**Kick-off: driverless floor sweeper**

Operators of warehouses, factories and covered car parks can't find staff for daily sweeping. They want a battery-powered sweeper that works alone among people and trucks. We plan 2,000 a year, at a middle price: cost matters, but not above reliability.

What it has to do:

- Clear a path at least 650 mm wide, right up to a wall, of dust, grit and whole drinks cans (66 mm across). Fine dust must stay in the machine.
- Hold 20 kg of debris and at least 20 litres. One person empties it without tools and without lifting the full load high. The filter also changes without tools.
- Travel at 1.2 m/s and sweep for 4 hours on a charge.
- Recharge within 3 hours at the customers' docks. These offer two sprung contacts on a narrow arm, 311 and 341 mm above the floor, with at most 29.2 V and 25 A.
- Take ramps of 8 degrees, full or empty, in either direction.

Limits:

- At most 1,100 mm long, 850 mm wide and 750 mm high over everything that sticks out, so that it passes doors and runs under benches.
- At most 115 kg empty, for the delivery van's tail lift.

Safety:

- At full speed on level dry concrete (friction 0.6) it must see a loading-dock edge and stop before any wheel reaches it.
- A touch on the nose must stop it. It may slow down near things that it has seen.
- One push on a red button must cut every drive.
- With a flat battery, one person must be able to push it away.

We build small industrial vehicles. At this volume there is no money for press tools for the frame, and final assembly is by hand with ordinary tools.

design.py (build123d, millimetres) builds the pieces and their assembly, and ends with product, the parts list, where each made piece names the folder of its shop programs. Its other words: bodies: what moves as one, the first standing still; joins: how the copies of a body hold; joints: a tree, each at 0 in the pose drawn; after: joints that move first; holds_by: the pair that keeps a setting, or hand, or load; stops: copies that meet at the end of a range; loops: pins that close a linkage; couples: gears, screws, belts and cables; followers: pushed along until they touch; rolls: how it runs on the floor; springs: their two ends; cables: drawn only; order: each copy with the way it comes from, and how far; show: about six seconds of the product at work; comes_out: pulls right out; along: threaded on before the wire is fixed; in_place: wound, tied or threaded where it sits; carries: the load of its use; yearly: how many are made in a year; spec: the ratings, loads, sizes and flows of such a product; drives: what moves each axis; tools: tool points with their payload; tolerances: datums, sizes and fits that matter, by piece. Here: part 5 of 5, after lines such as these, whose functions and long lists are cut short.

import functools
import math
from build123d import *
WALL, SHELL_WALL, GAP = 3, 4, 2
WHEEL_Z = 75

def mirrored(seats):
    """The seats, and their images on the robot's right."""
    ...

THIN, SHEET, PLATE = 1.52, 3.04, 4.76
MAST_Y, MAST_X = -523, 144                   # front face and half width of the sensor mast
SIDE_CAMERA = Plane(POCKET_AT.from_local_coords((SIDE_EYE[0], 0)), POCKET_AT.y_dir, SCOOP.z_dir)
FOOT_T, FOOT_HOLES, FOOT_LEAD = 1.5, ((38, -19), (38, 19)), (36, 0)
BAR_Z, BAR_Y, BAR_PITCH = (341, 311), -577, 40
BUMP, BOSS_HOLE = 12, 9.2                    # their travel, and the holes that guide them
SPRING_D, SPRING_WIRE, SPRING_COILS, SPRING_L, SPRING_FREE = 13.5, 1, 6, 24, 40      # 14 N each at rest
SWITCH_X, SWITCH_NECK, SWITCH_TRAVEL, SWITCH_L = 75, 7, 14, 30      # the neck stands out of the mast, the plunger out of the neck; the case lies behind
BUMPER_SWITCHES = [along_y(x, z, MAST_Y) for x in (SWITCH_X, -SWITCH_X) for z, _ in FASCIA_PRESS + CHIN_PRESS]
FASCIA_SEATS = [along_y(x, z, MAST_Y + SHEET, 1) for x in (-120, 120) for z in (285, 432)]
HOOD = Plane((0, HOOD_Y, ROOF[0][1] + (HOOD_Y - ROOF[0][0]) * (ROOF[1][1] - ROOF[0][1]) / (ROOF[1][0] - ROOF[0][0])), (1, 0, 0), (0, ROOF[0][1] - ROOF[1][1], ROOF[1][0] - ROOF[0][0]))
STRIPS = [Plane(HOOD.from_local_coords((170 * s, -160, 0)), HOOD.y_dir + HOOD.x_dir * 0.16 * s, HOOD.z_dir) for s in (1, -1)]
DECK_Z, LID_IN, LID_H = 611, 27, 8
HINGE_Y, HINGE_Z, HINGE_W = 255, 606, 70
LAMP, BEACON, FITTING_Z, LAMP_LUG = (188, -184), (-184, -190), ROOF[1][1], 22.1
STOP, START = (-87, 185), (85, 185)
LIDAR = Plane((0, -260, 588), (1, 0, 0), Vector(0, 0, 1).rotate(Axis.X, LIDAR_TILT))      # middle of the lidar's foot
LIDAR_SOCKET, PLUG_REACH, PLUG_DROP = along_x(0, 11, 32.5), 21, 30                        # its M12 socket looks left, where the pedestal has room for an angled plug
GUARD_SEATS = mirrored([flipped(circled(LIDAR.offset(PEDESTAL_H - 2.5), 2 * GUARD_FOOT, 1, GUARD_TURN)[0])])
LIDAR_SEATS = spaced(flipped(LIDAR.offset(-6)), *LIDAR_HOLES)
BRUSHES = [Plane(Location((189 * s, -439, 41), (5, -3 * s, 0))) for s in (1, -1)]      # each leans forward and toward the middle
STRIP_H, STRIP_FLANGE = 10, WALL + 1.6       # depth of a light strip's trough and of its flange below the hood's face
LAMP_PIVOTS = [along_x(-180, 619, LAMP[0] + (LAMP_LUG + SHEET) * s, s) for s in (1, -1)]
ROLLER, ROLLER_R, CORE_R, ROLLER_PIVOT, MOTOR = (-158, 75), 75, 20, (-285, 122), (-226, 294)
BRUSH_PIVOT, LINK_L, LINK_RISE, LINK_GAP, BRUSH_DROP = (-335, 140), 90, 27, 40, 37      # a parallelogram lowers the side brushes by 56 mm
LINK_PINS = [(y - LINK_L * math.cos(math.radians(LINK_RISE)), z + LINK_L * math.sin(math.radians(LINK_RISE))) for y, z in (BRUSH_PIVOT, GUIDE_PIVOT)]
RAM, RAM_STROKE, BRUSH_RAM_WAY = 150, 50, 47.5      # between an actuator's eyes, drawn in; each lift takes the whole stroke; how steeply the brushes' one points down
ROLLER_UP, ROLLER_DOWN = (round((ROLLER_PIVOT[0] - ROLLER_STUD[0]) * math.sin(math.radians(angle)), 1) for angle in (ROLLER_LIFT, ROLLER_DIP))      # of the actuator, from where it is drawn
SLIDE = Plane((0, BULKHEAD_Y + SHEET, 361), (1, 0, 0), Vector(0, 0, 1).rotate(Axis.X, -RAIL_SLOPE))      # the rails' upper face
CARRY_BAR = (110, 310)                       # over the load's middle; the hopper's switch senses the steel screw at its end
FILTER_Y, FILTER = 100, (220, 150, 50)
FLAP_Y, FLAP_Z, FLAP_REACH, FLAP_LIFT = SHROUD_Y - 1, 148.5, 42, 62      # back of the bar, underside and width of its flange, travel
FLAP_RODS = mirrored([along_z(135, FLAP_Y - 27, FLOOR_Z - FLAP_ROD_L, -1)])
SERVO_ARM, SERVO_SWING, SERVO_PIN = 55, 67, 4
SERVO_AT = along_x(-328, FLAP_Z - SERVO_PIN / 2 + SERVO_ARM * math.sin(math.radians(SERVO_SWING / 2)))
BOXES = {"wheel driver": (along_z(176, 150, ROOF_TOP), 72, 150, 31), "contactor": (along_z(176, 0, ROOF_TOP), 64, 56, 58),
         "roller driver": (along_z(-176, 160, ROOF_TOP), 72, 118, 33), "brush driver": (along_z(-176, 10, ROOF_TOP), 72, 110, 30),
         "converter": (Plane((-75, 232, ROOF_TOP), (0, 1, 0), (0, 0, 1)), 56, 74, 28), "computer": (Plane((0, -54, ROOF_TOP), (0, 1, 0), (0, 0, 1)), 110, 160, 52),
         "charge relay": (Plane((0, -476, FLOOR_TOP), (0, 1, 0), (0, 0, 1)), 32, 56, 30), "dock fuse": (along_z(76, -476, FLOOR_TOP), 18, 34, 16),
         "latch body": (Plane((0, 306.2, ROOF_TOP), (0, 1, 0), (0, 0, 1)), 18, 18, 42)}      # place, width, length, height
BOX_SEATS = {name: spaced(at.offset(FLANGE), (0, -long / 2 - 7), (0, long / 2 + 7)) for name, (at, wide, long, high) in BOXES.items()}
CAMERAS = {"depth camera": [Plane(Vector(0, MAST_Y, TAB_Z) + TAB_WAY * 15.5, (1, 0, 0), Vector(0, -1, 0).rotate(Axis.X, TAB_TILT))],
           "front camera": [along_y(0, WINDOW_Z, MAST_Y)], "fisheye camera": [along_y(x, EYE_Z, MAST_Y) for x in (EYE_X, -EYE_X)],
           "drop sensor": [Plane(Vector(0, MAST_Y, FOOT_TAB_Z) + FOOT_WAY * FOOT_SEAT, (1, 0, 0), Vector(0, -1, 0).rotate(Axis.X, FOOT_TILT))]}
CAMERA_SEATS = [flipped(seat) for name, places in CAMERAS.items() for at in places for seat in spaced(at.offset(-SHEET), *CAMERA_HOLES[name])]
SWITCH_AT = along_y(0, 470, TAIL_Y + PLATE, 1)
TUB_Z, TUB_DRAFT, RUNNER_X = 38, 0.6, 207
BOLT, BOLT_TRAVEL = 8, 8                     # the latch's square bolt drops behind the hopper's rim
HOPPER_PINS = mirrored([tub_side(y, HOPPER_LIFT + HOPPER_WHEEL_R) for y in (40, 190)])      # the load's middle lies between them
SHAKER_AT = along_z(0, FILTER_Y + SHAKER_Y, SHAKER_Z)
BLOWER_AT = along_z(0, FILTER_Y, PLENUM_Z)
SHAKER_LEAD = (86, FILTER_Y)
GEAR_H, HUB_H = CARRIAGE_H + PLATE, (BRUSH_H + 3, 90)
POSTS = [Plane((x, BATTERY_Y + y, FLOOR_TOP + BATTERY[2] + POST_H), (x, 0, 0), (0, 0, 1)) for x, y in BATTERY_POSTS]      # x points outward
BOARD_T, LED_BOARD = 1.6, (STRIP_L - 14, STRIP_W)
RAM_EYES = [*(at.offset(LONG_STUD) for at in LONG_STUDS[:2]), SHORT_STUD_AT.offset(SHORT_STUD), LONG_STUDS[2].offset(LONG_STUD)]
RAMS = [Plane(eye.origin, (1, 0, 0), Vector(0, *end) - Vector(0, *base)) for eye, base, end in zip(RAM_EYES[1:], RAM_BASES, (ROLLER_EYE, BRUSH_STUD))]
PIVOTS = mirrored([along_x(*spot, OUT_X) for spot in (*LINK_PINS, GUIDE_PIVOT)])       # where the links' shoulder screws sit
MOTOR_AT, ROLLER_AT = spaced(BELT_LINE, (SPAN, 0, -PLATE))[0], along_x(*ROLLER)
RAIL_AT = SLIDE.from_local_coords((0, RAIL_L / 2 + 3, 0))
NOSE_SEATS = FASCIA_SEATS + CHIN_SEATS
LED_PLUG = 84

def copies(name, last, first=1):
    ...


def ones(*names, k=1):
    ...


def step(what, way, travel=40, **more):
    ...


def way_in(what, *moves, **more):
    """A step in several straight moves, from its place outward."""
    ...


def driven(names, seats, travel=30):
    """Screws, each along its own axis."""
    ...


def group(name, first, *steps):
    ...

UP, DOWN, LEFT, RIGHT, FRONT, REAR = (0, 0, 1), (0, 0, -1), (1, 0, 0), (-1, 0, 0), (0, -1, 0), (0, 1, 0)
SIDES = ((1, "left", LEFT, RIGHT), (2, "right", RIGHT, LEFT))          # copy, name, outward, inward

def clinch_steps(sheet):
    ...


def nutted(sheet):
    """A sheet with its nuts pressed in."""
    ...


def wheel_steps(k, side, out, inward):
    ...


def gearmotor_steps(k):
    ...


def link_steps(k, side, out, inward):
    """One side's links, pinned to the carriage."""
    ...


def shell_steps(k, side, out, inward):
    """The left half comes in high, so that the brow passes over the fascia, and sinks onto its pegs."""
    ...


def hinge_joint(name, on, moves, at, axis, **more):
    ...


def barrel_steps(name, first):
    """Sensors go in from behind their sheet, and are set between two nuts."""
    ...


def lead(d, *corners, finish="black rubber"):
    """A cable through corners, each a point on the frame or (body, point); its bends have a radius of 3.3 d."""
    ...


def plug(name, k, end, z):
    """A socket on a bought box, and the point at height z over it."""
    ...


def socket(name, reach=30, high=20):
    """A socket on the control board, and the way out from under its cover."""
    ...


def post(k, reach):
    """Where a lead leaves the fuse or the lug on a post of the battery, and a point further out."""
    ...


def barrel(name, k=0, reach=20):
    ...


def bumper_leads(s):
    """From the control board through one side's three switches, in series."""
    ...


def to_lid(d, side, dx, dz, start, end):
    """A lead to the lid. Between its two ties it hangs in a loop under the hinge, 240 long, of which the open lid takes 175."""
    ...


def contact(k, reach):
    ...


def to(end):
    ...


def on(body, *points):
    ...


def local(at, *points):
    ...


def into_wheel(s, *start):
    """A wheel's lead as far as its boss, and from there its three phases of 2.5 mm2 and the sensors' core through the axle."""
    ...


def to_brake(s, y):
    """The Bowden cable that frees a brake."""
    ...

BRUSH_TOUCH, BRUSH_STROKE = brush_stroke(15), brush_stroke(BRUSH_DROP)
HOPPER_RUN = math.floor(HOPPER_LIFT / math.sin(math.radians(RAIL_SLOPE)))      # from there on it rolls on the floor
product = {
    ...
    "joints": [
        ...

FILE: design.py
        hinge_joint("roller actuator", "frame", "roller actuator", RAMS[0].origin, LEFT, range=[-0.1, 0.5]),
        {"name": "roller ram", "type": "slide", "on": "roller actuator", "moves": "roller rod", "at": RAMS[0].offset(RAM - 40).origin, "axis": RAMS[0].z_dir, "range": [ROLLER_UP, ROLLER_DOWN]},
        hinge_joint("brush lift", "frame", "drive links", (0, *BRUSH_PIVOT), LEFT, range=[0, BRUSH_DROP]),
        hinge_joint("carriage", "drive links", "carriage", (0, *LINK_PINS[0]), LEFT, range=[-BRUSH_DROP, 0]),
        *(hinge_joint(f"{side} guide link", "frame", f"{side} guide link", PIVOTS[3 * k - 1].origin, LEFT, range=[0, BRUSH_DROP]) for k, side, *_ in SIDES),
        hinge_joint("brush actuator", "frame", "brush actuator", RAMS[1].origin, LEFT, range=[0, 7.5]),
        {"name": "brush ram", "type": "slide", "on": "brush actuator", "moves": "brush rod", "at": RAMS[1].offset(RAM - 40).origin, "axis": RAMS[1].z_dir, "range": [0, BRUSH_STROKE]},
        {"name": "brush float", "type": "slide", "on": "brush rod", "moves": "stirrup bush", "at": RAM_EYES[3].origin, "axis": -RAMS[1].z_dir, "range": [0, BRUSH_STROKE],
         "after": {"brush ram": BRUSH_STROKE}, "holds_by": "load"},
        *(hinge_joint(f"{side} brush", "carriage", f"{side} brush", BRUSHES[k - 1].offset(GEAR_H).origin, BRUSHES[k - 1].z_dir) for k, side, *_ in SIDES),
        hinge_joint("flap servo", "frame", "servo arm", SERVO_AT.offset(15).origin, LEFT, range=[0, SERVO_SWING]),
        {"name": "flap", "type": "slide", "on": "frame", "moves": "flap", "at": (0, FLAP_RODS[0].origin.Y, FLAP_Z + 8), "axis": UP, "range": [0, FLAP_LIFT]},
        hinge_joint("fan", "frame", "impeller", BLOWER_AT.offset(60).origin, UP),
        hinge_joint("shaker", "frame", "shaker weight", SHAKER_AT.from_local_coords((10, 0, 16)), LEFT),
        {"name": "latch", "type": "slide", "on": "frame", "moves": "latch", "at": BOXES["latch body"][0].offset(20).origin, "axis": UP, "range": [0, BOLT_TRAVEL], "holds_by": ["Latch body-1", "Latch bolt-1"]},
        {"name": "hopper", "type": "slide", "on": "frame", "moves": "hopper", "at": RAIL_AT, "axis": SLIDE.y_dir, "range": [0, HOPPER_RUN], "comes_out": True, "after": {"latch": BOLT_TRAVEL},
         "holds_by": ["Latch bolt-1", "Hopper-1"]},
        *(hinge_joint(f"hopper wheel {k}", "hopper", f"hopper wheel {k}", at.offset(8).origin, at.z_dir) for k, at in enumerate(HOPPER_PINS, 1)),
        *({"name": f"plunger {k}", "type": "slide", "on": "frame", "moves": f"plunger {k}", "at": at.origin, "axis": REAR, "range": [0, SWITCH_TRAVEL]} for k, at in enumerate(BUMPER_SWITCHES, 1)),
        *({"name": body, "type": "slide", "on": "frame", "moves": body, "at": (0, MAST_Y, z), "axis": REAR, "range": [0, BUMP]} for body, z in (("fascia", 358), ("chin", 138))),
        hinge_joint("lid", "frame", "lid", (0, HINGE_Y, HINGE_Z), RIGHT, range=[0, 90], holds_by=["Hinge block-1", "Hinge leaf-1"]),
    ],
    "followers": [{"joint": "roller lift", "between": ["Long stud-1", "Stirrup-1"], "toward": -1}, {"joint": "flap", "between": ["Flap bar-1", "Servo pin-1"], "toward": -1},
                  *({"joint": f"plunger {k}", "between": [f"Bumper plunger-{k}", "Fascia-1" if k % 3 else "Chin-1"], "toward": -1} for k in range(1, 7))],
    "stops": [*({"joint": name.lower(), "at": BUMP, "between": [f"{name}-1", "Mast-1"]} for name in ("Fascia", "Chin")), {"joint": "brush float", "at": 0, "between": ["Stirrup bush-1", "Stirrup-2"]}],
    "springs": [{"copy": f"Bumper spring-{k}", "from": ["frame", seat.offset(-SHEET).origin], "to": ["fascia" if seat in FASCIA_SEATS else "chin", seat.offset(-SHEET - SPRING_L).origin]} for k, seat in enumerate(NOSE_SEATS, 1)],
    "loops": [{"between": ["stirrup bush", "carriage"], "at": RAM_EYES[3].origin, "axis": LEFT},
              *({"between": [f"{side} guide link", "carriage"], "at": PIVOTS[3 * k - 2].origin, "axis": LEFT} for k, side, *_ in SIDES)],
    "couples": [{"follows": "roller rotor", "drive": "roller", "between": ["Small pulley-1", "Large pulley-1"], "belt": "Belt-1"}],
    "rolls": {"along": FRONT, "wheels": [[f"{side} {joint}", f"{piece}-{k}"] for joint, piece in (("wheel", "Tyre"), ("caster wheel", "Caster wheel")) for k, side, *_ in SIDES]},
    "drives": [
        *({"joint": f"{side} wheel", "by": ones("Wheel stator", "Wheel rotor", k=k), "rated": 8, "peak": 18, "speed": 917, "brake": True} for k, side, *_ in SIDES),      # 1.2 m/s; loaded on 8 degrees, each gives 7.4 N m and each brake holds 6.7
        *({"joint": f"{side} brush", "by": ones("Gearmotor case", "Gearmotor shaft", k=k), "rated": 3, "peak": 7, "speed": 780} for k, side, *_ in SIDES),
        {"joint": "roller", "by": ["Roller motor-1", "Motor shaft-1"], "rated": 3, "peak": 7, "speed": 4500},
        *({"joint": joint, "by": ones("Actuator case", "Actuator rod", k=k), "rated": 500, "peak": 500, "speed": 10, "brake": True}      # a self-locking screw holds it, not a brake
          for k, joint in ((1, "roller ram"), (2, "brush ram"))),
        {"joint": "flap servo", "by": ones("Flap servo", "Servo arm"), "rated": 1, "peak": 3, "speed": 180},
        {"joint": "fan", "by": ["Blower housing-1", "Blower impeller-1"], "rated": 0.15, "peak": 0.3, "speed": 54000},
        {"joint": "shaker", "by": ["Shaker motor-1", "Shaker weight-1"], "rated": 0.02, "peak": 0.06, "speed": 18000},
    ],

    "tools": [{"on": "Hopper-1", "at": (0, CARRY_BAR[0], TUB_Z + WALL), "payload_kg": 20}],
    "carries": [{"on": ["Hopper-1"], "newtons": 200}],
    # The pack holds 1536 Wh. In its usual mode the robot draws a mean of 340 W (wheels 60, roller 110, fan 80, side brushes 30, computer, sensors, brakes and lamps 60), and runs 4 hours
    "spec": {"size": [None, None, 680], "grams": 109000, "volts": 25.6, "watts": 340, "run_hours": 4},
    "tolerances": {"together": [["Torque shaft", arm] for arm in ("Motor arm", "Idler arm", "Drive link")]},      # the dowel holes get their last cut with the arm screwed to its shaft, and the pair is kept together
    # Rails
    #   25.6 V, 80 A: battery, fuse on its post, contactor terminals; always live to the converter (5 A) and the control board (6 A). The key switch wakes the battery's protection board.
    #   25.6 V, 6 A, safe: on the control board, behind both contacts of the stop button, each on a socket of its own; to both lift actuators, the flap's servo and the shaker.
    #   25.6 V, 1 A, run: from the safe rail through the release switches of both brakes and the six break contacts of the bumper, all in series; to the contactor's coil and the brakes.
    #     A brake that is held off, a knock, a loose plug or a broken core thus stops the robot, or keeps it from starting. The controller bridges the bumper's contacts only to back away.
    #     A suppressor diode lets coil and brakes fall within 40 ms.
    #   25.6 V, 60 A, switched: behind the contactor; to the wheel, roller and brush drivers. The stop button thus cuts all ten drives.
    #   12 V, 10 A: converter to the computer, which feeds the lidar and the screen (12 V) and six cameras (USB, 5 V). At a tenth of the charge the control board switches it off.
    #   Logic, 0.3 A: from the battery or from the dock, through a diode each; to 5 V and 3.3 V on the control board and to the charge relay's coil, so that the dock revives a flat battery.
    #   Charging, 29.2 V, 25 A: contact bars, charge relay, 40 A fuse on the battery's charge post. The relay stays open, and the bars dead, until the board reads the dock's voltage on them.
    #     Only 6 mm2 leads leave the bars. The one thin lead lies behind the 2 A dock fuse, and its return is the battery's one minus port.
    # Drivers and inputs (each drawn cable holds all the cores of its unit, except inside the axles)
    #   Wheel motors, Hall sensors and encoders: wheel driver, 30 A peak each on 2.5 mm2, through the hollow axles. Brakes: control board, 0.35 A each; the knob on the tail frees both without power.
    #   Roller motor and blower: roller driver, 25 A peak each; the hopper sensor enables it. Side brush gearmotors: brush driver, 10 A peak each.
    #   Lift actuators: two H-bridges on the control board, 2 A each; their potentiometers go to its controller, which also pulses the flap's servo (0.4 A).
    #   Shaker, beacon, spot lamp, light strips, relay and contactor coil: its low-side switches.
    #   Start button, three drop sensors and the rear sensors: control board, which drops the contactor and the brakes. CAN joins it to the computer, the battery and the three drivers.
    "cables": [
        lead(7, *post(0, 40), (128, -110, 473), *to(plug("contactor", -1.5, -1, 473)), finish="red rubber"),
        lead(7, *post(1, 40), (-118, -125, 467), (60, -125, 485), *to(plug("contactor", -0.5, -1, 485))),
        lead(7, *plug("contactor", -0.5, 1, 475), *to(plug("wheel driver", 1, -1, 475))),
        lead(7, *plug("contactor", -1.5, 1, 500), (100, -8, 500), (-120, -8, 500), *to(plug("roller driver", 1, -1, 500))),
        lead(5, *plug("contactor", 0.5, 1, 515), (100, -18, 515), *to(plug("brush driver", 1, -1, 515))),
        lead(4, *plug("contactor", 1.5, 1, 528), (-7, -130, 528), *to(socket("supply", 60))),
        lead(4, *plug("contactor", 0.5, -1, 462), (128, -40, 462), (128, 216, 452), *to(plug("converter", 0, -1, 452))),
        lead(3, *plug("contactor", 1.5, -1, 498), (35, -130, 498), *to(socket("coil", 90))),
        lead(4, *plug("converter", 0, 1, 462), (-130, 200, 462), (-130, 10, 462), *to(plug("computer", 2, 1, 462))),
        lead(3, SWITCH_AT.offset(-30).origin, (0, 235, 470), (122, 235, 470), (122, -90, 500), (0, -170, 478), (0, POSTS[0].origin.Y, 478), (0, POSTS[0].origin.Y, POSTS[0].origin.Z - 4)),
        lead(3, (6, POSTS[0].origin.Y, POSTS[0].origin.Z - 4), (6, POSTS[0].origin.Y, 514), (104, -230, 514), *to(socket("battery", 36))),
        lead(6, *contact(1, 42), *to(plug("charge relay", -0.5, -1, BAR_Z[0])), finish="red rubber"),
        lead(6, *contact(0, 97), (76, -475, BAR_Z[0]), *to(plug("dock fuse", 0, -1, 300)), finish="red rubber"),
        lead(6, *plug("charge relay", -0.5, 1, 385), (126, -465, 400), (126, POSTS[2].origin.Y, 420), *to(post(2, 38)), finish="red rubber"),
        *(lead(6, *contact(k, reach), (-116 - 7 * (3 - k), -460, 350 - 10 * k), (-116 - 7 * (3 - k), POSTS[3].origin.Y, 400), *to(post(3, 38))) for k, reach in ((2, 112), (3, 104))),
        lead(2, *plug("dock fuse", 0, 1, 440), (7, -450, 480), *to(socket("dock")), finish="red rubber"),
        lead(3, *socket("relay"), (-7, -451, 480), (-7, -451, 320), *to(plug("charge relay", 0.5, 1, 300))),
        lead(3, *socket("drop"), (-21, -455, 480), (-133, -470, 440), (-133, -470, 168), (-90, -450, 168), (0, -450, 168), *local(CAMERAS["drop sensor"][0], (0, 30, -15), (0, 0, -15), (0, 0, 0))),
        *(lead(3, *socket("wheel drop", 50 + 4 * k), (124 + 4 * k, -120, 520), (200 * s, -70 + 10 * k, 500), (236 * s, 130, 440), (262 * s, 140, 300), *to(barrel("wheel drop sensor", k, 60))) for k, s in enumerate((1, -1))),
        lead(3, *socket("flap", 65), (-133, -385, 440), (-133, -392, 170), (26, -392, 170), *local(SERVO_AT, (-41, -7, 26))),
        lead(3, *socket("converter", 44), (-112, -140, 510), (-140, 190, 470), *to(plug("converter", 0, 1, 470))),
        *bumper_leads(1), *bumper_leads(-1),
        *(lead(3, *socket("rear", 42), (112 + 4 * k, -100, 508), (112 + 4 * k, 208, 484), (115 * s, 222, 460), *to(barrel("rear sensor", k, 40))) for k, s in enumerate((1, -1))),
        lead(3, *socket("bus", 46), (136, -70, 508), (136, 150, 462), *to(plug("wheel driver", -1, 1, 462))),
        lead(3, *plug("wheel driver", 0, 1, 455), (130, 232, 455), (-130, 232, 455), *to(plug("roller driver", 1, 1, 455))),
        lead(3, *plug("roller driver", -1, -1, 445), *to(plug("brush driver", -1, 1, 445))),
        lead(3, *barrel("hopper sensor", 0, 16), (-245, 125, 400), (-225, 160, 436), *to(plug("roller driver", -1, 1, 436))),
        lead(3, *socket("computer", 30), (98, -130, 492), *to(plug("computer", 2, -1, 470))),
        *into_wheel(1, *plug("wheel driver", 0, -1, 450), (242, 84, 450)),
        *into_wheel(-1, *plug("wheel driver", -1, -1, 482), (110, 6, 482), (-150, 6, 482), (-242, 84, 470)),
        *(lead(4, *socket(name, 70, 26), (200 * s, -50, 480), (249 * s, 10, 400), (249 * s, 10, WHEEL_Z + 49)) for name, s in (("left brake", 1), ("right brake", -1))),
        to_brake(1, 222), to_brake(-1, 208),
        lead(6, *plug("roller driver", 0, -1, 455), (-124, 40, 450), (-124, -135, 430), (135, -135, 430), *on("roller arms", (135, MOTOR[0], 375), (135, MOTOR[0], MOTOR[1] + 37))),
        lead(5, *plug("roller driver", 0, 1, 545), *local(BLOWER_AT, (-100, 0, 65), (-36, 0, 65))),
        lead(4, *plug("brush driver", 0, -1, 456), (-135, -100, 456), (-135, -400, 345), (-100, -448, 350), (110, -448, 350), *on("carriage", *local(BRUSHES[0], (0, 0, GEAR_H + 160), (0, 0, GEAR_H + 108)))),
        lead(4, *plug("brush driver", -1, -1, 464), (-148, -100, 464), (-148, -400, 360), *on("carriage", *local(BRUSHES[1], (0, 0, GEAR_H + 160), (0, 0, GEAR_H + 108)))),
        lead(5, *socket("roller ram", 50), (-170, -170, 450), (-240, -170, 450), *on("roller actuator", *local(RAMS[0], (8, 72, 0), (0, 72, 55), (0, 45, 55)))),
        lead(5, *socket("brush ram", 50), *on("brush actuator", *local(RAMS[1], (20, 85, 55), (0, 70, 65), (0, 45, 65)))),
        lead(3, *socket("shaker", 110), (SHAKER_LEAD[0], 0, 540), (*SHAKER_LEAD, 505), (*SHAKER_LEAD, 450), (0, FILTER_Y, 450), SHAKER_AT.from_local_coords((0, -13, 16))),
        lead(3, *socket("lamp", 28), (130, -376, 490), (LAMP[0], -230, 516), (*LAMP, 516), (*LAMP, 613)),
        lead(3, *socket("beacon", 36), (*BEACON, 516), (*BEACON, FITTING_Z + 8)),
        *(lead(3, *socket(name, 24, 26), (110 * s, -372, 496), *local(at, (LED_PLUG, 0, -52), (LED_PLUG, 0, -STRIP_H - BOARD_T))) for name, at, s in zip(("left strip", "right strip"), STRIPS, (1, -1))),
        lead(6, *local(LIDAR, *((LIDAR_SOCKET.origin.X + PLUG_REACH, 0, z) for z in (LIDAR_SOCKET.origin.Z - PLUG_DROP, -60))), (60, -150, 520), *to(plug("computer", -2, -1, 480))),
        lead(4, *local(CAMERAS["depth camera"][0], (0, 0, 0), (0, 0, -18)), (0, -480, 440), (-100, -450, 430), (-100, -170, 430), *to(plug("computer", -2, 1, 462))),
        lead(4, *local(CAMERAS["front camera"][0], (0, 0, 0), (0, 0, -35)), (100, -450, 418), (100, -170, 418), (92, -110, 462), *to(plug("computer", -1, -1, 462))),
        *(lead(3, *local(at, (0, 0, 0), (0, 0, -30)), (107 * s, -450, 408), (107 * s, -170, 408), (100 * s, -80, 456), *to(plug("computer", 0, -s, 456))) for at, s in zip(CAMERAS["fisheye camera"], (1, -1))),
        *(lead(3, *local(at, (*FOOT_LEAD, 0), (*FOOT_LEAD, -32)), (226 * s, -30, 476), (160 * s, -56, 476), *to(plug("computer", 1, -s, 476))) for at, s in zip(mirrored([SIDE_CAMERA]), (1, -1))),
        *(to_lid(4, -1, dx, 2, (*socket(f"stop {k}", 100, 24), (-70 + dx, -40, 538)), ((dx - 44, STOP[1], 548 - dx), (STOP[0] - dx, STOP[1], 548 - dx), (STOP[0] - dx, STOP[1], DECK_Z - 45)))
          for k, dx in ((1, 2.2), (2, -2.2))),
        to_lid(3, 1, 0, 0, (*socket("start", 38), (110, -100, 536), (70, 40, 536)), ((44, START[1], 558), (*START, 558), (*START, DECK_Z - 30))),
        to_lid(4, -1, 0, -2.2, (*plug("computer", -1, 1, 520), (-80, 30, 532)), ((-44, 150, 576), (-44, -20, 576), (-44, -20, DECK_Z - 14))),
    ],
    "order": [
        {"put": ["Floor-1"]}, *clinch_steps("Floor"), *map(nutted, ("Hopper bay", "Bridge")),
        step(["Battery stop-1", *copies("Mast rib", 2)], UP), step(copies("Nose web", 2), DOWN), step("Shroud-1", REAR), step("@hopper bay", REAR), step("Chamber wall-1", LEFT, 60), step("Chamber wall-2", RIGHT, 60),
        group("left side", "Side plate-1", step("Rail-1", RIGHT), step([*copies("Shell stay", 2), "Sensor tab-1", "Ballast-1"], LEFT)),
        group("right side", "Side plate-2", step(["Rail-2", "Short stud-1"], LEFT), step([*copies("Shell stay", 4, 3), "Sensor tab-2", "Ballast-2", "Long stud-2"], RIGHT)),
        step("@left side", LEFT), step("@right side", RIGHT, 60), step(copies("Caster plate", 2), DOWN, 100), step("@bridge", UP), step("Tail bridge-1", UP), step("Tail plate-1", REAR, 100),
        *barrel_steps("Hopper sensor", 1), *barrel_steps("Wheel drop sensor", 3), step("Mouth seal-1", REAR, 400), step("Rim seal-1", REAR, 400),
        step("Rear skirt-1", FRONT), step("Clamp strip-2", FRONT), step(copies("Strip screw", 5), FRONT),
        group("flap", "Flap bar-1", step(copies("Flap bush", 2), DOWN), step("Front lip-1", FRONT), step("Clamp strip-1", FRONT), step(copies("Lip screw", 5), FRONT)),
        way_in("@flap", (0, 0, -38), (0, 35, 0), (0, 0, -150)), step(copies("Flap rod", 2), DOWN, 130), step(copies("Flap nut", 2), UP),
        group("servo", ones("Flap servo", "Servo arm"), step("Servo pin-1", RIGHT)), way_in("@servo", (0, -95, 0), (0, 0, -150)), step(copies("Servo screw", 2), LEFT),
        *(each for side in SIDES for each in wheel_steps(*side)),
        *(step(ones("Caster base", "Caster fork", "Caster wheel", k=k), DOWN) for k in (1, 2)), step(copies("Caster nut", 2), UP),
        group("roller", "Roller shaft-1", step("Roller shell-1", REAR), step("Tapped roller shell-1", FRONT), step(copies("Roller screw", 3), REAR, 110)),
        step(copies("Torque shaft", 2), LEFT, 480), step(["Shaft bush-1", "Shaft bush-3"], LEFT), step(["Shaft bush-2", "Shaft bush-4"], RIGHT),
        step(copies("Arm pin", 2), LEFT, 20), step(copies("Arm pin", 4, 3), RIGHT, 20), step("@roller", DOWN, 160),
        group("motor arm", "Motor arm-1", step(["Roller motor-1", "Motor shaft-1"], RIGHT), step(["Motor pivot-1", *copies("Motor screw", 2)], LEFT)),
        group("idler arm", "Idler arm-1", step("Long stud-1", RIGHT)),
        step("@motor arm", LEFT, 150), step("@idler arm", RIGHT, 60),
        *(each for k, side, out, inward in SIDES for each in (
            step(copies("Arm screw", 2 * k, 2 * k - 1), out),
            group(f"{side} bearing", f"Bearing housing-{k}", step(ones("Roller bearing inner", "Roller bearing outer", k=k), out)),
            step(f"@{side} bearing", out), step(copies("Housing screw", 3 * k, 3 * k - 2), out),
            step(f"Side skirt-{k}", DOWN, 60), step(f"Side strip-{k}", DOWN, 60), step(copies("Skirt screw", 2 * k, 2 * k - 1), out))),
        step(["Large pulley-1", "Small pulley-1"], LEFT), step("Drive pin-1", REAR, 70), step("Pulley screw-1", MOTOR_AT.x_dir, 20),
        step("Belt guard-1", LEFT, 60), step(copies("Guard post", 2), LEFT, 60),
        {"put": ["Belt-1"], "in_place": "wound"},      # it is laid over the pulleys with the motor slack in its slots
        step("End washer-1", RIGHT), step("End screw-1", RIGHT),
        group("carriage", "Carriage-1", step(copies("Cheek", 2), UP), step("Long stud-3", LEFT),
              *link_steps(*SIDES[0]), *link_steps(*SIDES[1]), *gearmotor_steps(1), *gearmotor_steps(2)),
        way_in("@carriage", (0, -18, 0), (0, 0, -25), (0, -220, 0)),
        *(each for k, side, out, inward in SIDES for each in (
            *(step(copies(name, 2 * k + 4, 2 * k + 3), out) for name in ("Arm pin", "Arm screw")), step(f"Pivot screw-{3 * k}", out),
            way_in(f"Pivot nut-{3 * k}", Vector(inward) * 12, (0, -30, 0), (0, 0, -200)))),
        group("roller actuator", ones("Actuator case", "Actuator rod"), step("Stirrup-1", RIGHT), step("Stirrup screw-1", LEFT)),
        group("brush actuator", ones("Actuator case", "Actuator rod", k=2), step("Stirrup-2", LEFT), step("Stirrup screw-2", RIGHT)),
        step("@roller actuator", RIGHT), step("Stirrup bush-1", LEFT), step("@brush actuator", LEFT), step(copies("Clip", 4), FRONT, 14),
        way_in("Hatch cover-1", (0, 20, 0), (0, 0, 60), (0, 400, 0)), step(copies("Thumb screw", 4), REAR, 400),
        step(ones("Wheel driver", "Contactor", "Roller driver", "Brush driver", "Computer", "Charge relay", "Dock fuse"), UP, 70), way_in("Converter-1", (0, 0, 5), (0, -80, 0), (0, 0, 200)),
        step(["Latch body-1", "Latch bolt-1"], UP), *driven("Box screw", [seat for seats in BOX_SEATS.values() for seat in seats]),
        step("Handle-1", REAR), step(copies("Handle screw", 2), FRONT), step("Main switch-1", REAR), step("Switch nut-3", FRONT),
        step("Release knob-1", REAR, 60), way_in("Sensor nut-11", (0, -95, 0), (0, 0, 200)), *barrel_steps("Rear sensor", 7),
        group("shaker", "Shaker frame-1", step(["Shaker motor-1", "Shaker weight-1"], UP), step(copies("Shaker screw", 2), UP), step("Filter seal-3", DOWN)),
        group("plenum", "Plenum-1", step("Filter seal-2", DOWN, 70), step("@shaker", DOWN, 110), step("Lead grommet-1", UP), step(["Blower housing-1", "Blower impeller-1"], UP), step([*copies("Blower screw", 3), *copies("Cable mount", 4, 3)], UP)),
        step("@plenum", UP, 200), step(copies("Plenum screw", 4), UP, 200),
        group("fascia", "Fascia-1", step(["Slot window-1", "Front window-1", *copies("Contact bar", 2)], FRONT),
              *(step(copies(name, 4), REAR) for name in ("Contact sleeve", "Contact lug", "Contact washer", "Contact screw"))),
        group("nose", "Mast-1", *clinch_steps("Mast"), step(["Front camera-1", *copies("Fisheye camera", 2)], FRONT), step(["Depth camera-1", "Drop sensor-1"], FRONT),
              step([*copies("Bumper switch", 6), *copies("Bumper plunger", 6)], REAR), step(copies("Sensor nut", 17, 12), FRONT),
              *driven("Sensor screw", CAMERA_SEATS, 20), step("Catch magnet-1", UP), step("Magnet screw-1", DOWN),
              step(copies("Bumper spring", 6), FRONT), step("@fascia", FRONT, 80), step("Chin-1", FRONT, 80), step(copies("Nose washer", 6), REAR), step(copies("Nose screw", 6), REAR),
              step("Brush flap-1", FRONT), step("Flap strip-1", FRONT), step(copies("Flap screw", 3), FRONT)),
        step("@nose", FRONT, 100), step(copies("Mast screw", 4), REAR, 100),
        *(each for side in SIDES[::-1] for each in shell_steps(*side)),
        way_in("Battery-1", (0, 0, 45), (0, -35, 0), (0, 0, 320)),
        *(way_in(parts, (0, 0, 30), (0, -40, 0), (0, 0, 200)) for parts in ([*ones("Fuse", "Charge fuse"), *copies("Post lug", 2)], copies("Post screw", 4))),
        step(copies("Battery pad", 2), UP, 60), step(copies("Battery strap", 2), UP, 230),
        step(copies("Strap screw", 4), UP), step(copies("Spacer", 4), UP), step("Control board-1", UP), step(copies("Long spacer", 4), UP), step("Board cover-1", UP), step(copies("Board screw", 4), UP),
        group("lidar", "Lidar block-1", step("Lidar-1", LIDAR.z_dir), *driven("Lidar screw", LIDAR_SEATS, 40), step("Lidar plug-1", LEFT)),
        group("pedestal", "Pedestal-1", step("Lidar guard-1", LIDAR.z_dir), *driven("Guard screw", GUARD_SEATS, 20)),
        *(group(f"{side} light", f"Light strip-{k}", step(f"LED board-{k}", -HOOD.z_dir)) for k, side, *_ in SIDES),
        group("hood cover", "Hood-1", step("@left light", -HOOD.z_dir), step("@right light", -HOOD.z_dir)),
        group("hood", "Hood plate-1", *clinch_steps("Hood plate"), step("@lidar", UP), step(copies("Block screw", 2), DOWN), step("@pedestal", LIDAR.z_dir, 110), step(copies("Pedestal screw", 2), UP),
              step("@hood cover", FRONT, 330), step(copies("Hood screw", 4), DOWN)),
        step("@hood", UP, 100), step(copies("Hood plate screw", 2), UP),
        group("surround", "Surround-1", step("Lamp bracket-1", UP), step("Lead grommet-2", UP), step(copies("Bracket screw", 2), UP), step(["Spot lamp-1", *copies("Lamp lens", 2)], UP),
              *driven("Lamp screw", LAMP_PIVOTS), step(["Beacon base-1", "Beacon cap-1"], UP), step("Beacon nut-1", DOWN)),
        step("@surround", UP, 160), step(copies("Surround screw", 4), UP, 70),
        step("Deck-1", UP, 90), step(copies("Deck screw", 4), UP, 80),
        group("holder", "Filter holder-1", step("Filter seal-1", UP)),
        *(way_in(parts, (0, 0, -70), (0, 380, 0)) for parts in ("Filter-1", "@holder", copies("Thumb screw", 6, 5))),      # through the hopper's bay, as at each change
        group("lid", "Lid-1", step(ones("Screen", "Keypad pane", "Aerial pane", "Stop button", "Start button"), UP, 60), step([*copies("Switch nut", 2), *copies("Cable mount", 2)], DOWN, 60),
              step(["Hinge block-1", "Hinge leaf-1"], DOWN), step(copies("Leaf screw", 4), DOWN)),
        step("@lid", UP, 70), step(copies("Hinge screw", 2), UP),
        group("hopper", "Hopper-1", step("Carry bar-1", UP, 80),
              *(step(f"{name}-{k}", out) for k, side, out, inward in SIDES for name in ("Carry washer", "Carry screw")),
              *(step(copy, at.z_dir * way, 30) for k, at in enumerate(HOPPER_PINS, 1)
                for copy, way in ((f"Hopper washer-{2 * k - 1}", 1), (f"Hopper wheel-{k}", 1), (f"Hopper pin-{k}", 1), (f"Hopper washer-{2 * k}", -1), (f"Hopper nut-{k}", -1))),
              step("Hopper cover-1", REAR, 260), step(copies("Hopper screw", 4), FRONT)),
        way_in("@hopper", SLIDE.y_dir * HOPPER_RUN, (0, 160, 0), aside={"Latch bolt-1": (0, 0, BOLT_TRAVEL)}),
        *(each for k in (1, 2) for each in (step(f"Side brush-{k}", -BRUSHES[k - 1].z_dir), step(f"Wing screw-{k}", -BRUSHES[k - 1].z_dir))),
    ],
    "show": [
        {"move": {"roller ram": ROLLER_UP, "flap servo": SERVO_SWING}, "seconds": 0.4},
        {"move": {"roller ram": 0, "flap servo": 0, "brush ram": BRUSH_TOUCH, "brush float": 0}, "seconds": 0.8},
        {"light": True, "move": {"roll": 700, "left brush": -1080, "right brush": 1080, "roller": -3600, "fan": 7200}, "seconds": 2.3, "steady": True},
        {"move": {"brush ram": BRUSH_TOUCH, "brush float": 15}, "seconds": 0.2},
        {"move": {"brush ram": BRUSH_TOUCH, "brush float": 0}, "seconds": 0.2},
        {"move": {"brush ram": 0, "brush float": 0, "shaker": 1800, "latch": BOLT_TRAVEL}, "seconds": 0.6},
        {"move": {"hopper": 260, "lid": 70}, "seconds": 1},
        {"move": {"hopper": 0, "lid": 0}, "seconds": 0.7},
        {"move": {"latch": 0}, "seconds": 0.1},
    ],
}
